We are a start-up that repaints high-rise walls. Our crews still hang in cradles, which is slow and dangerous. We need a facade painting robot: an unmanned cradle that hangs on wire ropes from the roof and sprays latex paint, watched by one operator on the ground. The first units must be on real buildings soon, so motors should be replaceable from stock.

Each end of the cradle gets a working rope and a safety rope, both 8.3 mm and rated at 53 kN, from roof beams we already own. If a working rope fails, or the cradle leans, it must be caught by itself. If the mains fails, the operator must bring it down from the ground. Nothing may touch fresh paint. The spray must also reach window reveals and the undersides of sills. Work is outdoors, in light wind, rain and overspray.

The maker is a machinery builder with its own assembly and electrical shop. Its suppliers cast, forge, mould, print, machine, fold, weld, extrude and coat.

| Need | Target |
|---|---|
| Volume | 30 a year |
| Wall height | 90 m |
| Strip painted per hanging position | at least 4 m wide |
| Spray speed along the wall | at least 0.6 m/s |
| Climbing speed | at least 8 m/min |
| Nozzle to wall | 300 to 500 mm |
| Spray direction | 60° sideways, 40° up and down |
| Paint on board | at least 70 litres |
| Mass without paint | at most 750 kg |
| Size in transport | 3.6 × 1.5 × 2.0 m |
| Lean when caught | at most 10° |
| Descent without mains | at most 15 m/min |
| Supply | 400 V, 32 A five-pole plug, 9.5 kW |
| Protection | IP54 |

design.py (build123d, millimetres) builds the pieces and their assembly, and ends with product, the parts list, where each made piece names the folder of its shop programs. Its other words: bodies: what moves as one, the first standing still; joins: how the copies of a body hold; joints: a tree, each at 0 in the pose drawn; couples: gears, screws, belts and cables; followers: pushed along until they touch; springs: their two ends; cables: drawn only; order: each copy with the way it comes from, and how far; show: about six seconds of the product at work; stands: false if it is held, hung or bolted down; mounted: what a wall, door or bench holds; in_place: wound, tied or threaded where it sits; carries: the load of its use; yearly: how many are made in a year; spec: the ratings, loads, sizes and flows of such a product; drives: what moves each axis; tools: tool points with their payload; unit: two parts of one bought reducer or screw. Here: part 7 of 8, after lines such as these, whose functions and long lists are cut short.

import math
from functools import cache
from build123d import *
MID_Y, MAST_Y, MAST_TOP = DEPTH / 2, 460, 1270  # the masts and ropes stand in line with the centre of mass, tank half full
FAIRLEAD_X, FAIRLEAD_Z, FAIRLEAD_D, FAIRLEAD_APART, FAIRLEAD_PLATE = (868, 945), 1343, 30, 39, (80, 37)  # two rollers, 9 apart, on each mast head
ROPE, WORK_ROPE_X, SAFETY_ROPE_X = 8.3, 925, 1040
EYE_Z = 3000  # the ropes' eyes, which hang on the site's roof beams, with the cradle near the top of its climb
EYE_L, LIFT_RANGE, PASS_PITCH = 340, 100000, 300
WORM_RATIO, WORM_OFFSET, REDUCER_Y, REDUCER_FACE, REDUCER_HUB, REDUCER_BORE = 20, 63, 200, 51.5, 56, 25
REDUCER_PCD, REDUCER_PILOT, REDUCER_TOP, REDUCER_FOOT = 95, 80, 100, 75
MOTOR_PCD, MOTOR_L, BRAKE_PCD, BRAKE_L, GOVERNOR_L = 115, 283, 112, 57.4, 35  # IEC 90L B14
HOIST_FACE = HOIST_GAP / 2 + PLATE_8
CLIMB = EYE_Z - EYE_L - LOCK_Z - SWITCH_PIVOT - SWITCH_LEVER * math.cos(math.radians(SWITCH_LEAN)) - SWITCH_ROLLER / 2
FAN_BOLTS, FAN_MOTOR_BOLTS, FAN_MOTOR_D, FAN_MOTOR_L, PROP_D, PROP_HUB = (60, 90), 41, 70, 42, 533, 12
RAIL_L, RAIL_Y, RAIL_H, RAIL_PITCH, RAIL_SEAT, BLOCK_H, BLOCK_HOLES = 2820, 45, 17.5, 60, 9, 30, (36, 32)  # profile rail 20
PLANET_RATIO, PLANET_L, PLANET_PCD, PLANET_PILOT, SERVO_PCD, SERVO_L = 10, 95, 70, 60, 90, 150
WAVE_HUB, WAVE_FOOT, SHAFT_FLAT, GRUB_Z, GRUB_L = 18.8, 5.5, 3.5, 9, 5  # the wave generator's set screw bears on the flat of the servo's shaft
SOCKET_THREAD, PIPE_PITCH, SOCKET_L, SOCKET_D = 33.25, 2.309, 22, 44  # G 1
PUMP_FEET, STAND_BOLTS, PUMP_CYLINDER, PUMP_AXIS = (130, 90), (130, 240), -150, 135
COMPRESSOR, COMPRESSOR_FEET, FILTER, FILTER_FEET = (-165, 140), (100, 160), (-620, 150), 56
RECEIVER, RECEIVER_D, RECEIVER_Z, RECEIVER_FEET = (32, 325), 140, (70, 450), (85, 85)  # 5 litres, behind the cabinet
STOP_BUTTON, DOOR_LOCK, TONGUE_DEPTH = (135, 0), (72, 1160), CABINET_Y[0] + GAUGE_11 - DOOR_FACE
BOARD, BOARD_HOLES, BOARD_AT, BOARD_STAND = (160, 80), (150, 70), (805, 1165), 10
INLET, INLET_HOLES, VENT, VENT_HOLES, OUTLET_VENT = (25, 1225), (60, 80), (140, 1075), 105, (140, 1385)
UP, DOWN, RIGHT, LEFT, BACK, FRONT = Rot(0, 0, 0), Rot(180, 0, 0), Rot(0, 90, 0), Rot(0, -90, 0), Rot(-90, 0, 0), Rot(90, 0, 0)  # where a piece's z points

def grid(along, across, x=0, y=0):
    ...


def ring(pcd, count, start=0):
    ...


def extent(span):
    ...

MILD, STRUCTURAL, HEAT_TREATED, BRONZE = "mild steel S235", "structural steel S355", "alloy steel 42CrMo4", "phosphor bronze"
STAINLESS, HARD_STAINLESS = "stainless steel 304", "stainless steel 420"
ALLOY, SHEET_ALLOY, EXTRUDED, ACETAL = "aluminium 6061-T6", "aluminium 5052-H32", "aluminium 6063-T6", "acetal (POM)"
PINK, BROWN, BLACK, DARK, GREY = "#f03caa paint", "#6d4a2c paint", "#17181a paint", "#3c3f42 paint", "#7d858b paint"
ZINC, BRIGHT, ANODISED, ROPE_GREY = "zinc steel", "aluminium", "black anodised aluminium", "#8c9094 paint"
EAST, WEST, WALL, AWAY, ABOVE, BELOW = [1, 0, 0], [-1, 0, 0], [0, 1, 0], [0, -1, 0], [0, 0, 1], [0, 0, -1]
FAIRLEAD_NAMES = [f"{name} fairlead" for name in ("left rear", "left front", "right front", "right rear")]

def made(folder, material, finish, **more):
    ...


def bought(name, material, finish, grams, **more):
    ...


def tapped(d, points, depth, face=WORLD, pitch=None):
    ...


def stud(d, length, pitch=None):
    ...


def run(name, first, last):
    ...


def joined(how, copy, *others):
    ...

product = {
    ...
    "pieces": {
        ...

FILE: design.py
        "Side rail": made("side_rail", MILD, PINK),
        "Bearer": made("bearer", MILD, PINK),
        "Fan stay": made("fan_stay", MILD, PINK),
        "Fan plate": made("fan_plate", MILD, PINK),
        "Mast cheek": made("mast_cheek", MILD, PINK),
        "Top rail": made("top_rail", MILD, PINK),
        "Brace": made("brace", MILD, PINK),
        "Beam bed": made("beam_bed", MILD, PINK),
        "Bed cap": made("bed_cap", MILD, PINK),
        "Anchor post": made("anchor_post", MILD, PINK),
        "Anchor plate": made("anchor_plate", MILD, PINK),
        "Deck": made("deck", MILD, PINK),

        "Flange nut": bought("weld nut with flange DIN 977 M6", "steel", "steel", 6, threads=tapped(6, [(0, 0)], 7, Pos(0, 0, 7))),
        "Earth stud": bought("weld-on earth stud M6 with nuts and cable lug", "steel", ZINC, 14),
        "Cable cleat": bought("cable clamp DIN 3015 for 18 mm, on its weld plate", "steel", DARK, 110),
        "Sensor tab": made("sensor_tab", MILD, PINK),
        "Fairlead plate": made("fairlead_plate", MILD, PINK),
        "Fairlead axle": bought("rope guide roller 30 x 74 on ball bearings, hardened shell, axle tapped M6", "steel", "steel", 45, threads=[t for face in (DOWN, Pos(0, 0, extent(FAIRLEAD_X))) for t in tapped(6, [(0, 0)], 14, face)]),
        "Fairlead roller": bought("rope guide roller 30 x 74 on ball bearings, hardened shell, axle tapped M6", "steel", "steel", 260),
        "Button screw M6x16": {"bought": "ISO7380 M6x16"},
        "Button screw M5x12": {"bought": "ISO7380 M5x12"},
        "Castor plate": bought("braked swivel castor 125, plate 100 x 85, 250 kg", "steel", ZINC, 260),
        "Castor fork": bought("braked swivel castor 125, plate 100 x 85, 250 kg", "steel", DARK, 620),
        "Castor wheel": bought("braked swivel castor 125, plate 100 x 85, 250 kg", "PA6", "#ddd6c4 plastic", 380),
        "Bolt M8x20": {"bought": "ISO4017 M8x20"},
        "Nut M8": {"bought": "ISO7040 M8"},
        "Gear plate": made("gear_plate", MILD, DARK),
        "Gear guard": made("gear_guard", MILD, DARK),
        "Grease nipple": bought("grease nipple M6, DIN 71412 A, straight", "steel", ZINC, 3.1, threads=stud(6, 5.5)),
        "Pinion shaft": made("pinion_shaft", HEAT_TREATED, "steel"),
        "Sheave bearing outer": bought("ball bearing 6207-2RS, 35 x 72 x 17", "steel", "steel", 190),
        "Sheave bearing inner": bought("ball bearing 6207-2RS, 35 x 72 x 17", "steel", "steel", 100),
        "Reducer flange": made("reducer_flange", MILD, "blackened steel"),
        "Pinion key": bought("parallel key DIN 6885 A 8 x 7 x 63", "steel", "steel", 27),
        "Reducer case": bought("worm gearbox reducer size 063, 20 to 1, IEC 90 B14, hollow shaft 25, through worm", "aluminium", DARK, 3300, threads=[t for turn in (FRONT, BACK) for t in tapped(8, ring(REDUCER_PCD, 4), 15, turn * Pos(0, 0, REDUCER_FACE))] + tapped(6, ring(BRAKE_PCD, 3), 10, Pos(-WORM_OFFSET, 0, -REDUCER_FOOT) * DOWN)),
        "Reducer worm": bought("worm gearbox reducer size 063, 20 to 1, IEC 90 B14, hollow shaft 25, through worm", "steel", "steel", 1000),
        "Reducer wheel": bought("worm gearbox reducer size 063, 20 to 1, IEC 90 B14, hollow shaft 25, through worm", "bronze", "brass", 1900),
        "Hoist motor": bought("induction motor 400 V 1.5 kW 1400 rpm, IEC 90L B14, IP55", "aluminium", BLACK, 12500, threads=tapped(8, ring(MOTOR_PCD, 4, 45), 14, DOWN)),
        "Hoist rotor": bought("induction motor 400 V 1.5 kW 1400 rpm, IEC 90L B14, IP55", "steel", "steel", 6000),
        "Governor drum": bought("centrifugal brake 8 N m, engages at 1700 rpm, bore 20, closed drum", "steel", BLACK, 1900),
        "Governor hub": bought("centrifugal brake 8 N m, engages at 1700 rpm, bore 20, closed drum", "steel", "steel", 700),
        "Brake body": bought("spring-applied brake 16 N m, 24 V 30 W, with hand release and NBR seal ring, IP65", "steel", BLACK, 2500, threads=tapped(4, ring(64, 2, 90), 9, Pos(0, 0, BRAKE_L))),
        "Brake disc": bought("spring-applied brake 16 N m, 24 V 30 W, with hand release and NBR seal ring, IP65", "steel", "steel", 300),
        "Brake seal": bought("spring-applied brake 16 N m, 24 V 30 W, with hand release and NBR seal ring, IP65", "rubber", "black rubber", 30),
        "Screw M6x100": {"bought": "ISO4762 M6x100"},
        "Hoist encoder": bought("magnetic shaft-end encoder 24 V, 1024 lines, IP67, with face seal", "aluminium", DARK, 120),
        "Screw M4x10": {"bought": "ISO4762 M4x10"},
        "Screw M8x70": {"bought": "ISO4762 M8x70"},
        "Pinion washer": made("pinion_washer", MILD, ZINC),
        "Hoist plate": made("hoist_plate", MILD, DARK),
        "Hoist back plate": made("hoist_back_plate", MILD, DARK),
        "Guard gasket": made("guard_gasket", "rubber NBR", "black rubber"),
        "Bearing cup": made("bearing_cup", MILD, "blackened steel"),
        "Screw M6x20": {"bought": "ISO4762 M6x20"},
        "Sheave shaft": made("sheave_shaft", HEAT_TREATED, "steel"),
        "Sheave key": bought("parallel key DIN 6885 A 12 x 8 x 36", "steel", "steel", 25),
        "Sheave": made("sheave", HEAT_TREATED, "steel"),
        "Wheel key": bought("parallel key DIN 6885 A 10 x 8 x 36", "steel", "steel", 21),
        "Gear wheel": made("gear_wheel", HEAT_TREATED, "steel"),
        "Wheel washer": made("wheel_washer", MILD, ZINC),
        "Bolt M10x25": {"bought": "ISO4017 M10x25"},
        "Keeper spacer": made("keeper_spacer", MILD, ZINC),
        "Rope keeper": made("rope_keeper", STRUCTURAL, ZINC),
        "Lever cheek": made("lever_cheek", MILD, "blackened steel"),
        "Pin 10x45": bought("hardened dowel pin ISO 8734 10 x 45", "bearing steel 100Cr6", "steel", 27),
        "Pin 10x35": {"bought": "ISO2338 10x35"},
        "Lever core": made("lever_core", MILD, "blackened steel"),
        "Pressure roller": made("pressure_roller", HEAT_TREATED, "steel"),
        "Needle bearing": bought("drawn cup needle bearing HK1012, 10 x 14 x 12", "steel", "steel", 4.8),
        "Plate spacer": made("plate_spacer", MILD, ZINC),
        "Pressure spring": made("pressure_spring", "spring steel", "steel"),
        "Spring seat": made("spring_seat", MILD, ZINC),
        "Rope guide": made("rope_guide", HEAT_TREATED, "blackened steel"),
        "Guide pin": bought("hardened dowel pin ISO 8734 8 x 55", "bearing steel 100Cr6", "steel", 21),
        "Screw M10x70": {"bought": "ISO4762 M10x70"},
        "Nut M10": {"bought": "ISO7040 M10"},
        "Screw M10x150": {"bought": "ISO4762 M10x150"},
        "Gear post": made("gear_post", MILD, ZINC),
        "Jam nut M12": {"bought": "ISO4032 M12"},
        "Bolt M12x50": {"bought": "ISO4017 M12x50"},
        "Washer M10": {"bought": "ISO7089 M10"},
        "Load pin": bought("load pin 16 mm, 10 kN, 24 V, with a slot for its keeper plate", "stainless steel 304", "stainless steel", 260, threads=stud(16, 2 * HOIST_FACE + 20)),
        "Pin keeper": made("pin_keeper", MILD, ZINC),
        "Bolt M6x12": {"bought": "ISO4017 M6x12"},
        "Nut M16": {"bought": "ISO7040 M16"},
        "Bolt M12x70": {"bought": "ISO4017 M12x70"},
        "Bolt M12x75": {"bought": "ISO4017 M12x75"},
        "Nut M12": {"bought": "ISO7040 M12"},
        "Rope meter": bought("rope length encoder with 200 mm wheel on a sprung arm, 24 V", "aluminium", DARK, 330),
        "Screw M5x10": {"bought": "ISO4762 M5x10"},
        "Lock body": made("lock_body", MILD, ZINC),
        "Rope bush": bought("hardened drill bush DIN 172 B 10.5 x 18 x 20", "bearing steel 100Cr6", "steel", 30),
        "Lock plate": made("lock_plate", STRUCTURAL, GREY),
        "Jaw pin": bought("hardened dowel pin ISO 8734 10 x 40, stainless C1", HARD_STAINLESS, "stainless steel", 24),
        "Lock jaw": made("lock_jaw", HEAT_TREATED, "steel"),
        "Lock cam": made("lock_cam", HEAT_TREATED, "steel"),
        "Switch bracket": made("switch_bracket", MILD, ZINC),
        "Screw M6x50": {"bought": "ISO4762 M6x50"},
        "Nut M6": {"bought": "ISO7040 M6"},
        "Pivot bush": made("pivot_bush", BRONZE, "bronze"),
        "Pivot seal": bought("single-lip shaft seal G 16 x 22 x 3, NBR", "rubber", "black rubber", 1.5),
        "Pivot shaft": made("pivot_shaft", HARD_STAINLESS, "stainless steel"),
        "Cam key": bought("parallel key DIN 6885 A 5 x 5 x 16", "steel", "steel", 3),
        "Lock arm": made("lock_arm", MILD, GREY),
        "Roller axle": made("roller_axle", STAINLESS, "stainless steel"),
        "Shaft washer": bought("large washer ISO 7093 M6, 18 x 1.6", "steel", ZINC, 2.8),
        "Bolt M6x16": {"bought": "ISO4017 M6x16"},
        "Lock roller": made("lock_roller", ACETAL, "#8d857a plastic"),
        "Lock plunger": made("lock_plunger", BRONZE, "bronze"),
        "Lock spring": made("lock_spring", "spring steel", "steel"),
        "Set screw M16x16": {"bought": "ISO4026 M16x16"},
        "Limit switch": bought("limit switch 24 V 3 A with roller lever adjustable from 30 to 90, 70 degrees of swing, IP65", "zinc", DARK, 210),
        "Final switch": bought("limit switch 24 V 3 A with roller lever 38, 70 degrees of swing, two positive-opening contacts, IP65", "zinc", DARK, 190),
        "Screw M4x30": {"bought": "ISO4762 M4x30"},
        "Duct": made("duct", SHEET_ALLOY, BRIGHT),
        "Duct rim": made("duct_rim", SHEET_ALLOY, GREY),
        "Fan strut": made("fan_strut", ALLOY, BRIGHT),
        "Strut flange": made("strut_flange", ALLOY, BRIGHT),
        "Duct rib": made("duct_rib", ALLOY, BRIGHT),
        "Motor plate": made("motor_plate", ALLOY, BRIGHT),
        "Strut boss": made("strut_boss", ALLOY, BRIGHT),
        "Strut plug": bought("ribbed insert for 31.75 square tube, with cable grommet", "TPE", "black rubber", 7),
        "Fan stator": bought("brushless outrunner motor 48 V 1 kW, 70 x 42, IP55", "aluminium", DARK, 300, threads=tapped(4, grid(FAN_MOTOR_BOLTS, FAN_MOTOR_BOLTS), 8, DOWN)),
        "Fan bell": bought("brushless outrunner motor 48 V 1 kW, 70 x 42, IP55", "steel", BRIGHT, 240, threads=tapped(3, ring(22, 4), 5.8, Pos(0, 0, FAN_MOTOR_L))),
        "Screw M4x12": {"bought": "ISO4762 M4x12"},
        "Propeller": bought("carbon fibre propeller 21 x 7 inch", "PA6-GF30", "#55595c plastic", 60),
        "Screw M3x16": {"bought": "ISO4762 M3x16"},
        "Guard frame": made("guard_frame", STAINLESS, "stainless steel"),
        "Guard wire": made("guard_wire", STAINLESS, "stainless steel"),
        "Button screw M4x8": {"bought": "ISO7380 M4x8"},
        "Strut grommet": bought("rubber cable bush for a 16 hole, 22 long", "rubber", "black rubber", 4),
        "Deck grommet": bought("rubber grommet for a 36 hole in 3 mm sheet", "rubber", "black rubber", 5),
        "Suction grommet": bought("rubber grommet for a 50 hole in 3 mm sheet", "rubber", "black rubber", 8),
        "Pump": bought("electric airless piston pump 400 V 2.2 kW, 230 bar, 6 l/min, with pressure control", "aluminium", "#23407a paint", 46000, threads=tapped(8, grid(*PUMP_FEET), 14, DOWN)),
        "Pump leg": made("pump_leg", MILD, DARK),
        "Bolt M8x16": {"bought": "ISO4017 M8x16"},
        "Paint filter": bought("high-pressure paint filter 250 bar with priming valve and 24 V pressure sensor", "stainless steel 304", "stainless steel", 1900, threads=tapped(6, [(0, s * FILTER_FEET / 2) for s in (-1, 1)], 12, DOWN)),
        "Compressor": bought("oil-free air compressor 230 V 550 W, 7 bar, with pressure switch, unloader, check valve and relief valve", "aluminium", "#16213f paint", 9500, threads=tapped(6, grid(*COMPRESSOR_FEET), 12, DOWN)),
        "Air receiver": bought("upright air receiver 5 l, 11 bar, with safety valve, gauge and drain cock", "steel", "#16213f paint", 3800, threads=tapped(6, grid(*RECEIVER_FEET), 12, DOWN)),
        "Screw M6x12": {"bought": "ISO4762 M6x12"},
        "Cover hood": made("cover_hood", STAINLESS, "#7b7e7f stainless steel"),
        "Cover back": made("cover_back", STAINLESS, "#7b7e7f stainless steel"),
        "Cover side": made("cover_side", STAINLESS, "#7b7e7f stainless steel"),
        "Cover end": made("cover_end", STAINLESS, "#7b7e7f stainless steel"),
        "Grip": bought("recessed grip 146 x 52", "ABS", "black plastic", 40),
        "Tapping screw": {"bought": "TAPPING 4.2x9.5"},
        "Button screw M6x12": {"bought": "ISO7380 M6x12"},
        "Brake resistor": bought("braking resistor 400 W 200 ohm in aluminium case, with thermal switch, IP54", "aluminium", BRIGHT, 900),
        "Screw M5x12": {"bought": "ISO4762 M5x12"},
        "Nut M5": {"bought": "ISO7040 M5"},
        "Cabinet shell": made("cabinet_shell", MILD, PINK),
        "Cabinet floor": made("cabinet_floor", MILD, PINK),
        "Backplate post": made("backplate_post", MILD, PINK),
        "Cabinet front": made("cabinet_front", MILD, PINK),
        "Weld nut M5": {"bought": "ISO4032 M5"},
        "Weld nut M4": {"bought": "ISO4032 M4"},
        "Roof": made("roof", MILD, PINK),
        "Entry plate": bought("cable gland plate with 30 grommets and strain relief", "PA6", "grey plastic", 260),
        "Vent fan": bought("filter fan 24 V 5 W, 120 x 38, 60 m3/h through its IP54 mat", "PBT-GF30", "black plastic", 330, threads=tapped(4, grid(VENT_HOLES, VENT_HOLES), 10, DOWN)),
        "Vent filter": bought("outlet filter 120 square, IP54", "ABS", "black plastic", 90, threads=tapped(4, grid(VENT_HOLES, VENT_HOLES), 10, DOWN)),
        "Button screw M4x10": {"bought": "ISO7380 M4x10"},
        "Power inlet": bought("wall inlet IEC 60309 400 V 32 A, five pins", "PA6", "red plastic", 330),
        "Screw M5x16": {"bought": "ISO4762 M5x16"},
        "Anemometer stem": bought("cup anemometer 24 V, 0 to 30 m/s", "ABS", "black plastic", 260, threads=stud(16, 14, 1.5)),
        "Anemometer cups": bought("cup anemometer 24 V, 0 to 30 m/s", "ABS", "black plastic", 50),
        "Signal lamp": bought("LED signal tower 24 V 3 W with buzzer", "PC", "#b9b3b0 plastic", 220, threads=stud(16, 14, 1.5)),
        "Panel nut": bought("panel nut M16 x 1.5", "brass", "nickel", 7, threads=tapped(16, [(0, 0)], 5, Pos(0, 0, 5), 1.5)),
        "Backplate": made("backplate", SHEET_ALLOY, BRIGHT),
        "Din rail": bought("DIN rail 35 x 7.5, 800 long", "steel", ZINC, 267),
        "Button screw M4x6": {"bought": "ISO7380 M4x6"},
        "Isolator": bought("enclosed main isolator 400 V 40 A, four poles, lockable handle, IP65", "PC", "#c9cbc8 plastic", 650),
        "Antenna": bought("puck antenna 868 MHz and 2.4 GHz, two leads, M16, IP67", "ABS", "black plastic", 70, threads=stud(16, 14, 1.5)),
        "Residual current breaker": bought("residual-current breaker 400 V 40 A 30 mA, type B", "PA6", "#c9cbc8 plastic", 450),
        "Phase monitor": bought("phase sequence relay 400 V", "PA6", "#c9cbc8 plastic", 110),
        "Breaker": bought("circuit breaker 400 V C10, three poles", "PA6", "#c9cbc8 plastic", 340),
        "Small breaker": bought("circuit breaker 230 V C10, one pole and neutral", "PA6", "#c9cbc8 plastic", 120),
        "Contactor": bought("contactor 400 V 32 A, coil 24 V, with mirror and auxiliary contacts", "PA6", "#c9cbc8 plastic", 520),
        "Pump starter": bought("motor starter 400 V 2.2 kW with overload relay, coil 24 V", "PA6", "#c9cbc8 plastic", 450),
        "Safety relay": bought("safety relay 24 V, two channels", "PA6", "#c9cbc8 plastic", 200),
        "Stop receiver": bought("safety radio stop receiver 24 V, two channels, PL d, with hold-to-run outputs for down, lower, lower left and lower right, and its hand-held sender", "PA6", "#c9cbc8 plastic", 200),
        "Fan breaker": bought("DC circuit breaker 60 V C32, one pole", "PA6", "#c9cbc8 plastic", 120),
        "Control supply": bought("power supply 230 V to 24 V 10 A", "PA6", "#c9cbc8 plastic", 900),
        "Backup battery": bought("uninterruptible supply 24 V 3 Ah with battery and protection", "PA6", "#c9cbc8 plastic", 2600),
        "Wireless bridge": bought("wireless Ethernet bridge 24 V 5 W", "PA6", "#c9cbc8 plastic", 300),
        "Terminal strip": bought("terminal strip 400 V 41 A, 6 mm2, 30 ways with earth terminals", "PA6", "#c9cbc8 plastic", 480),
        "Output relays": bought("relay module 24 V 6 A, four ways", "PA6", "#c9cbc8 plastic", 140),
        "End clamp": bought("screwless end clamp for DIN rail 35, 5 wide", "PA6", "grey plastic", 5),
        "Brake relays": bought("relay module 24 V 6 A, two ways, one for each hoist's brake", "PA6", "#c9cbc8 plastic", 80),
        "Branch protector": bought("electronic fuse module 24 V, four current-limiting channels, each set to 1 to 3 A", "PA6", "#c9cbc8 plastic", 60),
        "Inverter": bought("frequency inverter 400 V 2.2 kW 5.5 A with brake chopper and encoder input", "aluminium", DARK, 2400),
        "Traverse drive": bought("servo drive 230 V 750 W, 5 A, 15 A peak", "aluminium", DARK, 1500),
        "Head drive": bought("servo drive 230 V 100 W, 1.1 A, 3.3 A peak", "aluminium", DARK, 800),
        "Computer": bought("fanless industrial computer 24 V 40 W with EtherCAT", "aluminium", DARK, 1500),
        "Fan supply": bought("power supply 400 V to 48 V 67 A", "aluminium", DARK, 4600),
        "Fan drive": bought("brushless speed controller 48 V 40 A", "aluminium", DARK, 300),
        "Screw M4x8": {"bought": "ISO4762 M4x8"},
        "Standoff": bought("hexagon standoff M3 x 10, male and female", "brass", "brass", 2, threads=stud(3, 6) + tapped(3, [(0, 0)], 7, Pos(0, 0, BOARD_STAND))),
        "Sensor board": made("sensor_board", "FR4", "green plastic"),
        "Screw M3x6": {"bought": "ISO4762 M3x6"},
        "Door": made("door", MILD, PINK),
        "Door rail": made("door_rail", MILD, PINK),
        "Door stile": made("door_stile", MILD, PINK),
        "Button panel": made("button_panel", MILD, PINK),
        "Panel end": made("panel_end", MILD, PINK),
        "Door gasket": bought("hollow door seal 10 x 10 of EPDM sponge, self-adhesive, 40 N/m at a quarter, as a frame 857 x 530", "foam", "black rubber", 110),
        "Push button": bought("push button 22 mm, 24 V, IP65", "PA6", "#d9d9d9 plastic", 40, threads=stud(22, 42, 1)),
        "Stop button": bought("emergency stop button 22 mm, two NC contacts, 24 V", "PA6", "red plastic", 70, threads=stud(22, 42, 1)),
        "Button nut": bought("panel nut M22 x 1", "PA6", "black plastic", 3, threads=tapped(22, [(0, 0)], 5, Pos(0, 0, 5), 1)),
        "Hinge block": bought("cabinet hinge 100 long, offset 9", "zinc", BLACK, 210),
        "Hinge leaf": bought("cabinet hinge 100 long, offset 9", "zinc", BLACK, 70),
        "Lock barrel": bought("quarter-turn cam lock M16", "zinc", "chrome", 20, threads=stud(16, TONGUE_DEPTH - 0.1, 1.5)),
        "Lock spindle": bought("quarter-turn cam lock M16", "zinc", "chrome", 10, threads=tapped(5, [(0, 0)], 10, Pos(0, 0, -TONGUE_DEPTH - 2.8) * DOWN)),
        "Lock tongue": bought("cam 45 with lead-in ramps for a quarter-turn lock", "steel", ZINC, 20),
        "Screw M5x8": {"bought": "ISO4762 M5x8"},
        "Button screw M5x25": {"bought": "ISO7380 M5x25"},
        "Power plug": bought("coupler IEC 60309 400 V 32 A, five poles", "PA6", "red plastic", 300),
        "Tank wrap": made("tank_wrap", STAINLESS, BROWN),
        "Tank end": made("tank_end", STAINLESS, BROWN),
        "Tank rib": made("tank_rib", STAINLESS, BROWN),
        "Tank socket": made("tank_socket", STAINLESS, BROWN, threads=tapped(SOCKET_THREAD, [(0, 0)], SOCKET_L, Pos(0, 0, SOCKET_L), PIPE_PITCH)),
        "Tank valve": bought("full-bore ball valve G1 with strainer and hose tail", "stainless steel 304", "stainless steel", 1300, threads=stud(SOCKET_THREAD, -18, PIPE_PITCH)),
        "Filler gasket": made("filler_gasket", "rubber EPDM", "black rubber"),
        "Filler": made("filler", "PA12", "#a8262c plastic"),
        "Insert M5": {"bought": "INSERT M5x7"},
        "Filler lid": made("filler_lid", "PA12", "#9fbf7a plastic"),
        "Thumb screw": bought("knurled thumb screw M5 x 12, with collar, head 20 x 11.5", "stainless steel 303", "stainless steel", 15.7, threads=stud(5, 12)),
        "Tank lid": made("tank_lid", STAINLESS, BROWN),
        "Lid grommet": bought("rubber grommet for a 16 hole in 1.5 mm sheet", "rubber", "black rubber", 2),
        "Level sensor": bought("ultrasonic level sensor M18, 24 V", "PBT-GF30", "black plastic", 50, threads=stud(18, 12, 1)),
        "Sensor nut": bought("panel nut M18 x 1", "PA6", "black plastic", 2, threads=tapped(18, [(0, 0)], 5, Pos(0, 0, 5), 1)),
        "Tank latch": bought("weld-on toggle latch with hook", "stainless steel 304", "stainless steel", 110),
        "Screw M8x16": {"bought": "ISO4762 M8x16"},
        "Gate rail": made("gate_rail", MILD, PINK),
        "Crush sleeve": made("crush_sleeve", MILD, ZINC),
        "Bolt M8x80": {"bought": "ISO4017 M8x80"},
        "Fixed beam": made("fixed_beam", EXTRUDED, BRIGHT),
        "Rail": bought("profile rail guide size 20, rail 2820 long", "steel", "steel", 6230),
        "Beam cap": made("beam_cap", SHEET_ALLOY, BRIGHT),
        "Travel switch": bought("inductive proximity switch 24 V, 18 square, 5 mm on any metal", "PBT-GF30", "#d8a31a plastic", 45),
        "Screw M3x20": {"bought": "ISO4762 M3x20"},
        "Stop block": made("stop_block", ALLOY, BRIGHT),
        "Buffer": bought("rubber buffer 16 x 15 with M6 stud", "rubber", "black rubber", 8, threads=stud(6, 12)),
        "Screw M6x45": {"bought": "ISO4762 M6x45"},
        "Moving beam": made("moving_beam", EXTRUDED, BRIGHT),
        "Saddle": made("saddle", ALLOY, BRIGHT),
        "Rail block": bought("profile rail guide size 20, rail 2820 long", "steel", "steel", 300, threads=tapped(5, grid(*BLOCK_HOLES), 6.5, Pos(0, 0, BLOCK_H))),
        "Saddle riser": made("saddle_riser", ALLOY, BRIGHT),
        "Screw M6x35": {"bought": "ISO4762 M6x35"},
        "Carriage": made("carriage", ALLOY, ANODISED),
        "Junction box": bought("sensor junction box 24 V, four M12 sockets", "PBT-GF30", "black plastic", 130),
        "Pilot valve": bought("3/2 solenoid air valve 24 V 3 W", "aluminium", BLACK, 170),
        "Joint housing": made("joint_housing", ALLOY, ANODISED),
        "Screw M4x14": {"bought": "ISO4762 M4x14"},
        "Output hub": made("output_hub", ALLOY, ANODISED),
        "Flexspline": bought("strain wave reducer component set size 17, 50 to 1", "steel", "steel", 35),
        "Screw M3x10": {"bought": "ISO4762 M3x10"},
        "Ring outer": bought("sealed crossed roller bearing 20 x 70 x 12 with bolt holes", "steel", "steel", 190),
        "Ring inner": bought("sealed crossed roller bearing 20 x 70 x 12 with bolt holes", "steel", "steel", 100),
        "Circular spline": bought("strain wave reducer component set size 17, 50 to 1", "steel", "steel", 65),
        "Servo adapter": made("servo_adapter", ALLOY, ANODISED),
        "Head servo": bought("servo motor 230 V 100 W 0.32 N m, flange 40, shaft 8 with a flat, with brake and absolute encoder", "aluminium", BLACK, 560),
        "Head rotor": bought("servo motor 230 V 100 W 0.32 N m, flange 40, shaft 8 with a flat, with brake and absolute encoder", "steel", "steel", 140),
        "Wave generator": bought("strain wave reducer component set size 17, 50 to 1", "steel", "steel", 50, threads=tapped(3, [(0, 0)], WAVE_HUB / 2 - 4, Pos(0, WAVE_HUB / 2, GRUB_Z) * BACK)),
        "Set screw M3x5": {"bought": "ISO4026 M3x5"},
        "Set screw M5x6": {"bought": "ISO4026 M5x6"},
        "Screw M3x30": {"bought": "ISO4762 M3x30"},
        "Output boss": made("output_boss", ALLOY, ANODISED),
        "Tilt bracket": made("tilt_bracket", SHEET_ALLOY, BRIGHT),
        "Gun cradle": made("gun_cradle", ALLOY, ANODISED),
        "Gun clamp": made("gun_clamp", ALLOY, ANODISED),
        "Spray gun": bought("automatic airless spray gun 250 bar, air-opened, with reversible tip", "stainless steel 304", GREY, 950),
        "Sensor plate": made("sensor_plate", SHEET_ALLOY, BRIGHT),
        "Camera": bought("industrial camera 24 V with lens, IP67", "aluminium", BLACK, 140, threads=tapped(3, [(0, -12), (0, 12)], 7, DOWN)),
        "Rangefinder": bought("laser rangefinder 24 V, 0.1 to 2 m, IP67", "PBT-GF30", "black plastic", 60, threads=tapped(3, [(0, -12), (0, 12)], 7, DOWN)),
        "Screw M3x8": {"bought": "ISO4762 M3x8"},
        "Screw M5x60": {"bought": "ISO4762 M5x60"},
        "Idler": made("idler", ALLOY, BRIGHT),
        "Idler bearing outer": {"bought": "BEARING 6002"},
        "Idler bearing inner": {"bought": "BEARING 6002"},
        "Idler axle": made("idler_axle", MILD, ZINC),
        "Idler plate": made("idler_plate", MILD, ZINC),
        "Axle washer": made("axle_washer", MILD, ZINC),
        "Screw M8x55": {"bought": "ISO4762 M8x55"},
        "Washer": bought("thick washer DIN 7349 5.3 x 15 x 2", "steel", ZINC, 2.4),
        "Screw M5x20": {"bought": "ISO4762 M5x20"},
        "Jack bar": made("jack_bar", MILD, ZINC),
        "Bolt M6x20": {"bought": "ISO4017 M6x20"},
        "Jam nut M6": {"bought": "ISO4032 M6"},
        "Bolt M6x40": {"bought": "ISO4017 M6x40"},
        "Reach belt": bought("toothed belt HTD 5M, 25 wide, 6120 long, open, steel cord", "rubber", "black rubber", 620),
        "Belt block": made("belt_block", ALLOY, BRIGHT),
        "Screw M6x30": {"bought": "ISO4762 M6x30"},
        "Belt jaw": made("belt_jaw", MILD, ZINC),
        "Drive plate": made("drive_plate", ALLOY, BRIGHT),
        "Planet case": bought("planetary gearbox reducer size 80, 10 to 1", "steel", DARK, 1400, threads=tapped(6, ring(PLANET_PCD, 4, 45), 12) + tapped(5, ring(SERVO_PCD, 4, 45), 12, Pos(0, 0, -PLANET_L) * DOWN)),
        "Planet carrier": bought("planetary gearbox reducer size 80, 10 to 1", "steel", "steel", 550),
        "Planet sun": bought("planetary gearbox reducer size 80, 10 to 1", "steel", "steel", 200),
        "Drive pulley": bought("timing pulley HTD 5M, 40 teeth, 25 wide, bore 20 with keyway", "aluminium", BRIGHT, 240, threads=tapped(5, [(0, 0)], 10, Pos(0, 20, 18.4) * BACK)),
        "Set screw M5x10": {"bought": "ISO4026 M5x10"},
        "Traverse servo": bought("servo motor 230 V 750 W 2.4 N m, flange 80, with brake and absolute encoder", "aluminium", BLACK, 2600),
        "Traverse rotor": bought("servo motor 230 V 750 W 2.4 N m, flange 80, with brake and absolute encoder", "steel", "steel", 900),
        "Spacer": made("spacer", MILD, ZINC),
        "Screw M5x80": {"bought": "ISO4762 M5x80"},
        "Traverse belt": bought("toothed belt HTD 5M, 25 wide, 5700 long, open, steel cord", "rubber", "black rubber", 580),
        "Low chain bow": bought("cable chain 35 x 66, radius 100, 46 links, with two dividers and strain relief clamps", "PA6-GF30", "black plastic", 360),
        "Low tray": made("low_tray", SHEET_ALLOY, BLACK),
        "Chain post": made("chain_post", MILD, ZINC),
        "Chain guide": made("chain_guide", SHEET_ALLOY, BRIGHT),
        "Button screw M5x10": {"bought": "ISO7380 M5x10"},
        "Low chain": bought("cable chain 35 x 66, radius 100, 46 links, with two dividers and strain relief clamps", "PA6-GF30", "black plastic", 2500),
        "Top tray": made("top_tray", SHEET_ALLOY, DARK),
        "Top chain": bought("cable chain 45 x 66, radius 100, 52 links, with two dividers and strain relief clamps", "PA6-GF30", "black plastic", 3300),
        "Top chain bow": bought("cable chain 45 x 66, radius 100, 52 links, with two dividers and strain relief clamps", "PA6-GF30", "black plastic", 550),
        "Screw M5x75": {"bought": "ISO4762 M5x75"},
        "Rope eye": bought("galvanised wire rope 8.3 mm, 53 kN, with thimble eye", "steel", ROPE_GREY, 190),
        "Limit block": bought("clamp-on top limit plate 170 for 8.3 mm rope", "steel", ZINC, 1070),
    },
    "bodies": {
        "ropes": [*run("Rope eye", 1, 4), "Limit block-1", "Limit block-2"],
        "cradle": [
            *run("Corner post", 1, 4), *run("Long rail", 1, 5), *run("End rail", 1, 4), *run("Rear end rail", 1, 4), "Mast-1", "Mast-2", "Pin bush-1", "Pin bush-2", "Bolt bush-1",
            "Bolt bush-2", *run("Foot plate", 1, 4), "Post cap-1", "Post cap-2", "Cross member-1", "Cross member-2", *run("Short post", 1, 4), "Gate post-1", "Gate post-2", "Tank rail-1",
            "Side rail-1", "Side rail-2", "Bearer-1", "Bearer-2", *run("Fan stay", 1, 4), "Fan plate-1", "Fan plate-2", *run("Mast cheek", 1, 4), "Top rail-1", "Brace-1", "Brace-2",
            "Beam bed-1", "Bed cap-1", "Bed cap-2", "Anchor post-1", "Anchor plate-1", "Deck-1", *run("Flange nut", 1, 4), "Earth stud-1", "Earth stud-2", "Cable cleat-1", "Cable cleat-2",
            "Sensor tab-1", "Sensor tab-2", *run("Fairlead plate", 1, 4), *run("Fairlead axle", 1, 4), *run("Button screw M6x16", 1, 8), *run("Castor plate", 1, 4), *run("Bolt M8x20", 1, 24),
            *run("Bolt M8x20", 27, 34), *run("Nut M8", 1, 30), "Gear plate-1", "Gear plate-2", "Gear guard-1", "Gear guard-2", "Grease nipple-1", "Grease nipple-2",
            *run("Sheave bearing outer", 1, 6), "Reducer flange-1", "Reducer flange-2", "Reducer case-1", "Reducer case-2", "Hoist motor-1", "Hoist motor-2", "Governor drum-1",
            "Governor drum-2", "Brake body-1", "Brake body-2", *run("Screw M6x100", 1, 6), "Hoist encoder-1", "Hoist encoder-2", *run("Screw M4x10", 1, 4), *run("Screw M8x70", 1, 8),
            "Hoist back plate-1", "Hoist back plate-2", "Guard gasket-1", "Guard gasket-2", *run("Bearing cup", 1, 4), *run("Screw M6x20", 1, 26), *run("Keeper spacer", 1, 8),
            "Rope keeper-1", "Rope keeper-2", "Plate spacer-1", "Plate spacer-2", "Pressure spring-1", "Pressure spring-2", "Spring seat-1", "Spring seat-2", "Rope guide-1", "Rope guide-2",
            *run("Guide pin", 1, 4), "Pin keeper-1", "Pin keeper-2", *run("Bolt M6x12", 1, 8), "Brake seal-1", "Brake seal-2",
            "Hoist plate-1", "Hoist plate-2", "Screw M10x70-1", "Screw M10x70-2", *run("Nut M10", 1, 10), *run("Screw M10x150", 1, 8), *run("Gear post", 1, 8), "Jam nut M12-1",
            "Jam nut M12-2", "Bolt M12x50-1", "Bolt M12x50-2", *run("Washer M10", 1, 8), "Load pin-1", "Load pin-2", "Nut M16-1", "Nut M16-2", "Bolt M12x75-1", "Bolt M12x75-2",
            *run("Nut M12", 1, 6), "Rope meter-1", "Rope meter-2", *run("Screw M5x10", 1, 4), "Lock body-1", "Lock body-2", *run("Rope bush", 1, 4), *run("Lock plate", 1, 4),
            *run("Pivot bush", 1, 4), *run("Pivot seal", 1, 4),
            *run("Jaw pin", 1, 4), "Lock jaw-1", "Lock jaw-2", "Switch bracket-1", "Switch bracket-2", *run("Screw M6x50", 1, 8), *run("Nut M6", 1, 8), "Lock spring-1", "Lock spring-2",
            "Set screw M16x16-1", "Set screw M16x16-2", "Limit switch-1", "Limit switch-2", "Final switch-1", "Final switch-2", *run("Screw M4x30", 1, 8), *run("Bolt M12x70", 1, 4), "Duct-1",
            "Duct-2", *run("Duct rim", 1, 4), "Fan strut-1", "Fan strut-2", "Strut flange-1", "Strut flange-2", "Duct rib-1", "Duct rib-2", "Motor plate-1", "Motor plate-2", "Strut boss-1",
            "Strut boss-2", "Strut plug-1", "Strut plug-2", "Fan stator-1", "Fan stator-2", *run("Screw M4x12", 1, 18), *run("Guard frame", 1, 4), *run("Guard wire", 1, 4),
            *run("Button screw M4x8", 1, 24), *run("Bolt M10x25", 3, 10), "Strut grommet-1", "Strut grommet-2", *run("Deck grommet", 1, 5), "Suction grommet-1", "Pump-1", "Pump leg-1",
            "Pump leg-2", *run("Bolt M8x16", 1, 4), "Paint filter-1", "Compressor-1", "Air receiver-1", *run("Screw M6x12", 1, 18), "Cover hood-1", "Cover back-1", "Cover side-1", "Cover end-1",
            *run("Grip", 1, 3), *run("Tapping screw", 1, 6), *run("Button screw M6x12", 1, 4), "Brake resistor-1", "Brake resistor-2", *run("Screw M5x12", 1, 6), *run("Nut M5", 1, 12),
            *run("Nut M5", 17, 30), "Cabinet shell-1", "Cabinet floor-1", *run("Backplate post", 1, 4), "Cabinet front-1", *run("Weld nut M5", 1, 4), "Weld nut M4-1", "Weld nut M4-2",
            "Roof-1", "Entry plate-1", "Vent fan-1", "Vent filter-1", *run("Button screw M4x10", 1, 8), "Power inlet-1", *run("Screw M5x16", 1, 106), *run("Screw M5x16", 233, 240),
            "Isolator-1", "Antenna-1", *run("Panel nut", 1, 3), "Anemometer stem-1", "Signal lamp-1", "Backplate-1", "Din rail-1", "Din rail-2", *run("Button screw M4x6", 1, 6),
            "Residual current breaker-1", "Phase monitor-1", *run("Breaker", 1, 4), *run("Small breaker", 1, 3), "Contactor-1", "Contactor-2", "Pump starter-1", "Safety relay-1",
            "Stop receiver-1", "Fan breaker-1", "Fan breaker-2", "Control supply-1", "Backup battery-1", "Wireless bridge-1", *run("Terminal strip", 1, 3), "Output relays-1",
            "Output relays-2", "Brake relays-1", "Branch protector-1", "Branch protector-2", *run("End clamp", 1, 4), "Inverter-1", "Inverter-2", "Traverse drive-1", "Head drive-1", "Head drive-2", "Computer-1", "Fan supply-1", "Fan drive-1", "Fan drive-2",
            *run("Screw M4x8", 1, 18), *run("Standoff", 1, 4), "Sensor board-1", *run("Screw M3x6", 1, 4), "Hinge block-1", "Hinge block-2",
            *run("Button screw M5x25", 1, 4), "Power plug-1", "Tank wrap-1", "Tank end-1", "Tank end-2", "Tank rib-1", "Tank socket-1", "Tank valve-1", "Filler gasket-1", "Filler-1",
            "Insert M5-1", "Insert M5-2", "Filler lid-1", "Thumb screw-1", "Thumb screw-2", "Tank lid-1", "Lid grommet-1", "Level sensor-1", "Sensor nut-1", "Tank latch-1", "Tank latch-2",
            *run("Screw M8x16", 1, 4), "Gate rail-1", *run("Crush sleeve", 1, 4), "Bolt M8x80-1", "Bolt M8x80-2", "Fixed beam-1", "Rail-1", "Rail-2", "Beam cap-1", "Beam cap-2",
            "Travel switch-1", "Travel switch-4", "Screw M3x20-1", "Screw M3x20-2", "Screw M3x20-7", "Screw M3x20-8", "Stop block-1", "Stop block-4", "Buffer-1", "Buffer-4", "Screw M6x45-1",
            "Screw M6x45-2", "Screw M6x45-7", "Screw M6x45-8", "Idler bearing inner-5", "Idler bearing inner-6", "Idler axle-3", "Idler plate-3", "Axle washer-3", "Screw M8x55-3",
            *run("Washer", 9, 12), *run("Screw M5x20", 13, 16), "Drive plate-1", "Planet case-1", "Traverse servo-1", *run("Spacer", 1, 4), *run("Screw M5x80", 1, 4), "Traverse belt-1",
            "Low tray-1", "Low tray-2", *run("Button screw M5x10", 1, 6), *run("Chain guide", 1, 4), *run("Button screw M5x12", 5, 12), "Low chain-1", "Belt jaw-3", "Rangefinder-2",
            "Rangefinder-3", *run("Screw M3x8", 5, 8), "Jack bar-3", "Bolt M6x20-5", "Bolt M6x20-6", "Jam nut M6-3", "Bolt M6x40-3",
        ],
        "front left castor": ["Castor fork-1"],
        "rear left castor": ["Castor fork-2"],
        "front right castor": ["Castor fork-3"],
        "rear right castor": ["Castor fork-4"],
        "front left wheel": ["Castor wheel-1"],
        "rear left wheel": ["Castor wheel-2"],
        "front right wheel": ["Castor wheel-3"],
        "rear right wheel": ["Castor wheel-4"],
        "left pinion": ["Pinion shaft-1", "Sheave bearing inner-1", "Pinion key-1", "Reducer wheel-1", "Pinion washer-1", "Bolt M8x20-25"],
        "right pinion": ["Pinion shaft-2", "Sheave bearing inner-2", "Pinion key-2", "Reducer wheel-2", "Pinion washer-2", "Bolt M8x20-26"],
        "left worm": ["Reducer worm-1", "Hoist rotor-1", "Governor hub-1", "Brake disc-1"],
        "right worm": ["Reducer worm-2", "Hoist rotor-2", "Governor hub-2", "Brake disc-2"],
        "left sheave": [
            "Sheave bearing inner-3", "Sheave bearing inner-5", "Sheave shaft-1", "Sheave key-1", "Sheave key-2", "Sheave-1", "Wheel key-1", "Wheel key-2", "Gear wheel-1", "Wheel washer-1",
            "Bolt M10x25-1",
        ],
        "right sheave": [
            "Sheave bearing inner-4", "Sheave bearing inner-6", "Sheave shaft-2", "Sheave key-3", "Sheave key-4", "Sheave-2", "Wheel key-3", "Wheel key-4", "Gear wheel-2", "Wheel washer-2",
            "Bolt M10x25-2",
        ],
        "left lever": ["Lever cheek-1", "Lever cheek-3", "Pin 10x45-1", "Pin 10x35-1", "Lever core-1"],
        "left pressure roller": ["Pressure roller-1", "Needle bearing-1"],
        "left lock arm": ["Lock cam-1", "Pivot shaft-1", "Cam key-1", "Lock arm-1", "Lock arm-3", "Roller axle-1", "Shaft washer-1", "Shaft washer-2", *run("Bolt M6x16", 1, 4)],
        "left lock plunger": ["Lock plunger-1"],
        "right lever": ["Lever cheek-2", "Lever cheek-4", "Pin 10x45-2", "Pin 10x35-2", "Lever core-2"],
        "right pressure roller": ["Pressure roller-2", "Needle bearing-2"],
        "right lock arm": ["Lock cam-2", "Pivot shaft-2", "Cam key-2", "Lock arm-2", "Lock arm-4", "Roller axle-2", "Shaft washer-3", "Shaft washer-4", *run("Bolt M6x16", 5, 8)],
        "right lock plunger": ["Lock plunger-2"],
        **{name: [f"Fairlead roller-{k + 1}"] for k, name in enumerate(FAIRLEAD_NAMES)},
        "left lock roller": ["Lock roller-1"],
        "right lock roller": ["Lock roller-2"],
        "left fan": ["Fan bell-1", "Propeller-1", *run("Screw M3x16", 1, 4)],
        "right fan": ["Fan bell-2", "Propeller-2", *run("Screw M3x16", 5, 8)],
        "anemometer": ["Anemometer cups-1"],
        "door": [
            "Door-1", "Door rail-1", "Door rail-2", "Door stile-1", "Door stile-2", "Button panel-1", "Panel end-1", "Panel end-2", "Earth stud-3", "Door gasket-1", *run("Push button", 1, 12), "Stop button-1", *run("Button nut", 1, 13), "Hinge leaf-1",
            "Hinge leaf-2", *run("Button screw M5x12", 1, 4), *run("Nut M5", 13, 16), "Lock barrel-1", "Panel nut-4",
        ],
        "door lock": ["Lock spindle-1", "Lock tongue-1", "Screw M5x8-1"],
        "beam": [
            "Moving beam-1", "Rail-3", "Rail-4", *run("Screw M5x16", 107, 216), "Beam cap-3", "Beam cap-4", *run("Screw M4x12", 19, 26), "Travel switch-2", "Travel switch-3",
            *run("Screw M3x20", 3, 6), "Stop block-2", "Stop block-3", "Buffer-2", "Buffer-3", *run("Screw M6x45", 3, 6), "Saddle-1", "Saddle riser-1", *run("Rail block", 1, 4), *run("Screw M6x35", 1, 6),
            *run("Idler bearing inner", 1, 4), "Idler axle-1", "Idler axle-2", "Idler plate-1", "Idler plate-2", "Axle washer-1", "Axle washer-2", "Screw M8x55-1", "Screw M8x55-2",
            *run("Washer", 1, 8), *run("Screw M5x20", 1, 8), *run("Screw M5x20", 17, 20), "Reach belt-1", "Belt block-2", "Screw M6x30-3", "Screw M6x30-4", "Belt jaw-2", "Low chain bow-1",
            "Chain post-1", "Chain post-2", "Screw M5x60-5", "Screw M5x60-6", "Screw M5x12-7", "Screw M5x12-8", "Top tray-1", "Top tray-2", *run("Button screw M5x10", 7, 12), "Top chain-1", "Nut M5-31", "Nut M5-32",
            "Jack bar-1", "Jack bar-2", *run("Bolt M6x20", 1, 4), "Jam nut M6-1", "Jam nut M6-2", "Bolt M6x40-1", "Bolt M6x40-2",
        ],
        "carriage": [
            "Carriage-1", *run("Rail block", 5, 8), *run("Screw M5x16", 217, 232), "Junction box-1", "Pilot valve-1", *run("Screw M4x12", 27, 32), "Joint housing-1", *run("Screw M4x14", 1, 4),
            "Ring outer-1", *run("Screw M3x16", 9, 14), "Circular spline-1", "Servo adapter-1", "Set screw M5x6-1", "Head servo-1", *run("Screw M3x30", 1, 6), "Belt block-1", "Screw M6x30-1", "Screw M6x30-2",
            "Belt jaw-1", *run("Screw M5x20", 9, 12), "Spacer-5", "Spacer-6", "Top chain bow-1", "Screw M5x75-1", "Screw M5x75-2",
        ],
        "swivel": [
            "Output hub-1", "Flexspline-1", *run("Screw M3x10", 1, 6), "Ring inner-1", "Output boss-1", "Screw M4x30-9", "Tilt bracket-1", *run("Screw M3x30", 7, 18), "Joint housing-2",
            *run("Screw M4x14", 5, 8), "Ring outer-2", *run("Screw M3x16", 15, 20), "Circular spline-2", "Servo adapter-2", "Set screw M5x6-2", "Head servo-2", "Screw M4x12-33", "Screw M4x12-34",
        ],
        "swivel rotor": ["Head rotor-1", "Wave generator-1", "Set screw M3x5-1"],
        "gun": [
            "Output hub-2", "Flexspline-2", *run("Screw M3x10", 7, 12), "Ring inner-2", "Output boss-2", "Screw M4x30-10", "Gun cradle-1", *run("Screw M3x30", 19, 24), *run("Gun clamp", 1, 4), "Spray gun-1",
            "Sensor plate-1", "Camera-1", "Rangefinder-1", *run("Screw M3x8", 1, 4), *run("Screw M5x60", 1, 4),
        ],
        "tilt rotor": ["Head rotor-2", "Wave generator-2", "Set screw M3x5-2"],
        "left reach idler": ["Idler-1", "Idler bearing outer-1", "Idler bearing outer-2"],
        "right reach idler": ["Idler-2", "Idler bearing outer-3", "Idler bearing outer-4"],
        "traverse idler": ["Idler-3", "Idler bearing outer-5", "Idler bearing outer-6"],
        "drive pulley": ["Planet carrier-1", "Drive pulley-1", "Set screw M5x10-1"],
        "traverse rotor": ["Planet sun-1", "Traverse rotor-1"],
    },
    "joins": [
        # Screws in tapped holes of the hoists, locks, fans, beams and head have threadlocker; the nuts of the load pins and of the bolts in the hoists' slots are only snug
        # MIG on the frame and the gear guards, TIG on sheet, stainless steel and aluminium
        *joined("weld", "Long rail-1", "Corner post-1", "Corner post-3"), *joined("weld", "Long rail-2", "Corner post-2", "Corner post-4"),
        *joined("weld", "Long rail-3", "Corner post-1", "Corner post-3"), *joined("weld", "Long rail-4", "Corner post-2", "Corner post-4"), *joined("weld", "End rail-1", "Corner post-1"),
        *joined("weld", "Rear end rail-1", "Corner post-2"), *joined("weld", "End rail-2", "Corner post-3"), *joined("weld", "Rear end rail-2", "Corner post-4"),
        *joined("weld", "End rail-3", "Corner post-1", "Long rail-5"), *joined("weld", "Rear end rail-3", "Corner post-2"), *joined("weld", "End rail-4", "Corner post-3", "Long rail-5"),
        *joined("weld", "Rear end rail-4", "Corner post-4"), *joined("weld", "Mast-1", "End rail-1", "Rear end rail-1", "End rail-3", "Rear end rail-3"),
        *joined("weld", "Mast-2", "End rail-2", "Rear end rail-2", "End rail-4", "Rear end rail-4"), *joined("weld", "Pin bush-1", "Mast-1"), *joined("weld", "Pin bush-2", "Mast-2"),
        *joined("weld", "Bolt bush-1", "Mast-1"), *joined("weld", "Bolt bush-2", "Mast-2"), *joined("weld", "Foot plate-1", "Corner post-1"), *joined("weld", "Foot plate-2", "Corner post-2"),
        *joined("weld", "Foot plate-3", "Corner post-3"), *joined("weld", "Foot plate-4", "Corner post-4"), *joined("weld", "Post cap-1", "Corner post-2"),
        *joined("weld", "Post cap-2", "Corner post-4"), *joined("weld", "Cross member-1", "Long rail-1", "Long rail-2"), *joined("weld", "Cross member-2", "Long rail-1", "Long rail-2"),
        *joined("weld", "Short post-1", "Long rail-1", "Long rail-3"), *joined("weld", "Short post-2", "Rear end rail-1", "Rear end rail-3"),
        *joined("weld", "Short post-3", "Long rail-1", "Long rail-3"), *joined("weld", "Short post-4", "Rear end rail-2", "Rear end rail-4"),
        *joined("weld", "Gate post-1", "Long rail-2", "Long rail-4"), *joined("weld", "Gate post-2", "Long rail-2", "Long rail-4"),
        *joined("weld", "Tank rail-1", "Short post-1", "Short post-3"), *joined("weld", "Side rail-1", "Short post-1", "Gate post-1"),
        *joined("weld", "Side rail-2", "Short post-3", "Gate post-2"), *joined("weld", "Bearer-1", "Long rail-4", "Long rail-5"), *joined("weld", "Bearer-2", "Long rail-4", "Long rail-5"),
        *joined("weld", "Fan stay-1", "Corner post-1", "Mast-1"), *joined("weld", "Fan stay-2", "Corner post-1", "Mast-1"), *joined("weld", "Fan stay-3", "Corner post-3", "Mast-2"),
        *joined("weld", "Fan stay-4", "Corner post-3", "Mast-2"), *joined("weld", "Fan plate-1", "Fan stay-1", "Fan stay-2"), *joined("weld", "Fan plate-2", "Fan stay-3", "Fan stay-4"),
        *joined("weld", "Mast cheek-1", "Mast-1"), *joined("weld", "Mast cheek-2", "Mast-1"), *joined("weld", "Mast cheek-3", "Mast-2"), *joined("weld", "Mast cheek-4", "Mast-2"),
        *joined("weld", "Top rail-1", *run("Mast cheek", 1, 4)), *joined("weld", "Brace-1", "Corner post-1", "End rail-3", "Mast cheek-1"),
        *joined("weld", "Brace-2", "Corner post-3", "End rail-4", "Mast cheek-3"), *joined("weld", "Beam bed-1", "Rear end rail-3", "Rear end rail-4", "Bearer-1", "Bearer-2"),
        *joined("weld", "Bed cap-1", "Beam bed-1"), *joined("weld", "Bed cap-2", "Beam bed-1"), *joined("weld", "Anchor post-1", "Long rail-4"),
        *joined("weld", "Anchor plate-1", "Anchor post-1"), *joined("weld", "Deck-1", "Long rail-3", "Long rail-5"), *joined("weld", "Flange nut-1", "Deck-1"),
        *joined("weld", "Flange nut-2", "Deck-1"), *joined("weld", "Flange nut-3", "Deck-1"), *joined("weld", "Flange nut-4", "Deck-1"), *joined("weld", "Earth stud-1", "Deck-1"),
        *joined("weld", "Cable cleat-1", "End rail-4"), *joined("weld", "Cable cleat-2", "Side rail-2"), *joined("weld", "Gear guard-1", "Gear plate-1"),
        *joined("weld", "Gear guard-2", "Gear plate-2"), *joined("weld", "Duct rim-1", "Duct-1"), *joined("weld", "Duct rim-3", "Duct-1"), *joined("weld", "Fan strut-1", "Duct-1"),
        *joined("weld", "Strut flange-1", "Fan strut-1"), *joined("weld", "Duct rib-1", "Duct-1", "Duct rim-1", "Fan strut-1"), *joined("weld", "Motor plate-1", "Fan strut-1"),
        *joined("weld", "Strut boss-1", "Fan strut-1"), *joined("weld", "Guard wire-1", "Guard frame-1"), *joined("weld", "Guard wire-3", "Guard frame-3"),
        *joined("weld", "Duct rim-2", "Duct-2"), *joined("weld", "Duct rim-4", "Duct-2"), *joined("weld", "Fan strut-2", "Duct-2"), *joined("weld", "Strut flange-2", "Fan strut-2"),
        *joined("weld", "Duct rib-2", "Duct-2", "Duct rim-2", "Fan strut-2"), *joined("weld", "Motor plate-2", "Fan strut-2"), *joined("weld", "Strut boss-2", "Fan strut-2"),
        *joined("weld", "Guard wire-2", "Guard frame-2"), *joined("weld", "Guard wire-4", "Guard frame-4"), *joined("weld", "Cover back-1", "Cover hood-1"),
        *joined("weld", "Cover side-1", "Cover hood-1", "Cover back-1"), *joined("weld", "Cover end-1", "Cover hood-1", "Cover back-1"), *joined("weld", "Cabinet floor-1", "Cabinet shell-1"),
        *joined("weld", "Backplate post-1", "Cabinet shell-1"), *joined("weld", "Backplate post-2", "Cabinet shell-1"), *joined("weld", "Backplate post-3", "Cabinet shell-1"),
        *joined("weld", "Backplate post-4", "Cabinet shell-1"), *joined("weld", "Cabinet front-1", "Cabinet shell-1", "Cabinet floor-1"), *joined("weld", "Weld nut M5-1", "Cabinet front-1"),

        *joined("weld", "Weld nut M5-2", "Cabinet front-1"), *joined("weld", "Weld nut M5-3", "Cabinet front-1"), *joined("weld", "Weld nut M5-4", "Cabinet front-1"),
        *joined("weld", "Weld nut M4-1", "Cabinet floor-1"), *joined("weld", "Weld nut M4-2", "Cabinet floor-1"), *joined("weld", "Earth stud-2", "Cabinet floor-1"),
        *joined("weld", "Roof-1", "Cabinet shell-1", "Cabinet front-1"), *joined("weld", "Button panel-1", "Door-1"), *joined("weld", "Panel end-1", "Door-1", "Button panel-1"),
        *joined("weld", "Panel end-2", "Door-1", "Button panel-1"), *joined("weld", "Earth stud-3", "Door-1"), *joined("weld", "Tank end-1", "Tank wrap-1"),
        *joined("weld", "Tank end-2", "Tank wrap-1"), *joined("weld", "Tank socket-1", "Tank wrap-1"),
        *joined("weld", "Tank wrap-1", "Tank latch-1", "Tank latch-2"),
        *joined("weld", "Tank rib-1", "Tank wrap-1"), *joined("weld", "Door-1", "Door rail-1", "Door rail-2", "Door stile-1", "Door stile-2"), *joined("weld", "Door rail-1", "Door stile-1", "Door stile-2"), *joined("weld", "Door rail-2", "Door stile-1", "Door stile-2"),
        *joined("weld", "Sensor tab-1", "Corner post-2"), *joined("weld", "Sensor tab-2", "Corner post-4"),
        *joined("weld", "Mast cheek-1", "Fairlead plate-1", "Fairlead plate-2"), *joined("weld", "Mast cheek-2", "Fairlead plate-1", "Fairlead plate-2"),
        *joined("weld", "Mast cheek-3", "Fairlead plate-3", "Fairlead plate-4"), *joined("weld", "Mast cheek-4", "Fairlead plate-3", "Fairlead plate-4"),
        *joined("glue", "Door gasket-1", "Door-1"), *joined("glue", "Guard gasket-1", "Hoist back plate-1"), *joined("glue", "Guard gasket-2", "Hoist back plate-2"),
        *joined("snap", "Deck-1", *run("Deck grommet", 1, 5), "Suction grommet-1"), *joined("snap", "Tank lid-1", "Lid grommet-1"),
        *joined("rests", "Tank lid-1", "Tank wrap-1"), *joined("press", "Filler-1", "Insert M5-1", "Insert M5-2"),
        *joined("press", "Power plug-1", "Power inlet-1"),  # its contact springs and its lid's catch hold it
        *joined("clamp", "Limit block-1", "Rope eye-1"), *joined("clamp", "Limit block-2", "Rope eye-4"),
        *joined("press", "Sheave shaft-1", "Sheave bearing inner-3", "Sheave bearing inner-5"), *joined("press", "Sheave shaft-2", "Sheave bearing inner-4", "Sheave bearing inner-6"),
        *joined("press", "Pinion shaft-1", "Sheave bearing inner-1"), *joined("press", "Pinion shaft-2", "Sheave bearing inner-2"),
        *joined("press", "Bearing cup-1", "Sheave bearing outer-3"), *joined("press", "Bearing cup-2", "Sheave bearing outer-4"), *joined("press", "Bearing cup-3", "Sheave bearing outer-5"),
        *joined("press", "Bearing cup-4", "Sheave bearing outer-6"), *joined("press", "Reducer flange-1", "Sheave bearing outer-1"),
        *joined("press", "Reducer flange-2", "Sheave bearing outer-2"), *joined("press", "Idler-1", "Idler bearing outer-1", "Idler bearing outer-2"),
        *joined("press", "Idler-2", "Idler bearing outer-3", "Idler bearing outer-4"), *joined("press", "Idler-3", "Idler bearing outer-5", "Idler bearing outer-6"),
        *joined("press", "Hoist back plate-1", "Guide pin-1", "Guide pin-2"), *joined("press", "Hoist back plate-2", "Guide pin-3", "Guide pin-4"),
        *joined("press", "Pin 10x45-1", "Lever cheek-1", "Lever cheek-3"), *joined("press", "Pin 10x35-1", "Lever cheek-1", "Lever cheek-3", "Lever core-1"),
        *joined("press", "Pressure roller-1", "Needle bearing-1"), *joined("press", "Lock body-1", "Rope bush-1", "Rope bush-2"),
        *joined("press", "Lock jaw-1", "Jaw pin-1", "Jaw pin-2"), *joined("press", "Pivot shaft-1", "Lock cam-1"),
        *joined("press", "Pivot bush-1", "Lock plate-1", "Pivot seal-1"), *joined("press", "Pivot bush-2", "Lock plate-3", "Pivot seal-2"),
        *joined("press", "Pin 10x45-2", "Lever cheek-2", "Lever cheek-4"), *joined("press", "Pin 10x35-2", "Lever cheek-2", "Lever cheek-4", "Lever core-2"),
        *joined("press", "Pressure roller-2", "Needle bearing-2"), *joined("press", "Lock body-2", "Rope bush-3", "Rope bush-4"),
        *joined("press", "Lock jaw-2", "Jaw pin-3", "Jaw pin-4"), *joined("press", "Pivot shaft-2", "Lock cam-2"),
        *joined("press", "Pivot bush-3", "Lock plate-2", "Pivot seal-3"), *joined("press", "Pivot bush-4", "Lock plate-4", "Pivot seal-4"),
        *joined("press", "Strut plug-1", "Fan strut-1"), *joined("press", "Strut plug-2", "Fan strut-2"), *joined("snap", "Strut grommet-1", "Strut flange-1"),
        *joined("snap", "Strut grommet-2", "Strut flange-2"),
        *joined("snap", "Din rail-1", "Residual current breaker-1", "Phase monitor-1", *run("Breaker", 1, 4), *run("Small breaker", 1, 3), "Contactor-1", "Contactor-2", "Pump starter-1"),
        *joined("snap", "Din rail-1", "Safety relay-1", "Stop receiver-1", "Wireless bridge-1", "Fan breaker-1", "Fan breaker-2", "Control supply-1", "Backup battery-1"),
        *joined("snap", "Din rail-1", "Branch protector-1", "Branch protector-2"),
        *joined("clamp", "Din rail-1", "End clamp-1", "End clamp-2"), *joined("clamp", "Din rail-2", "End clamp-3", "End clamp-4"),
        *joined("snap", "Din rail-2", *run("Terminal strip", 1, 3), "Output relays-1", "Output relays-2", "Brake relays-1"),
    ],
    "joints": [
        # The range ends where the limit switches' rollers meet their plates; the switches are drawn rigid, and the cradle hangs plumb, though it
        # pitches 1.7 degrees toward the wall when empty and 1 away from it when full, which the tilt axis takes out
        {"name": "lift", "type": "cord", "on": "ropes", "moves": "cradle", "at": [WORK_ROPE_X, MAST_Y, EYE_Z - EYE_L], "axis": BELOW, "range": [-CLIMB, LIFT_RANGE - CLIMB]},
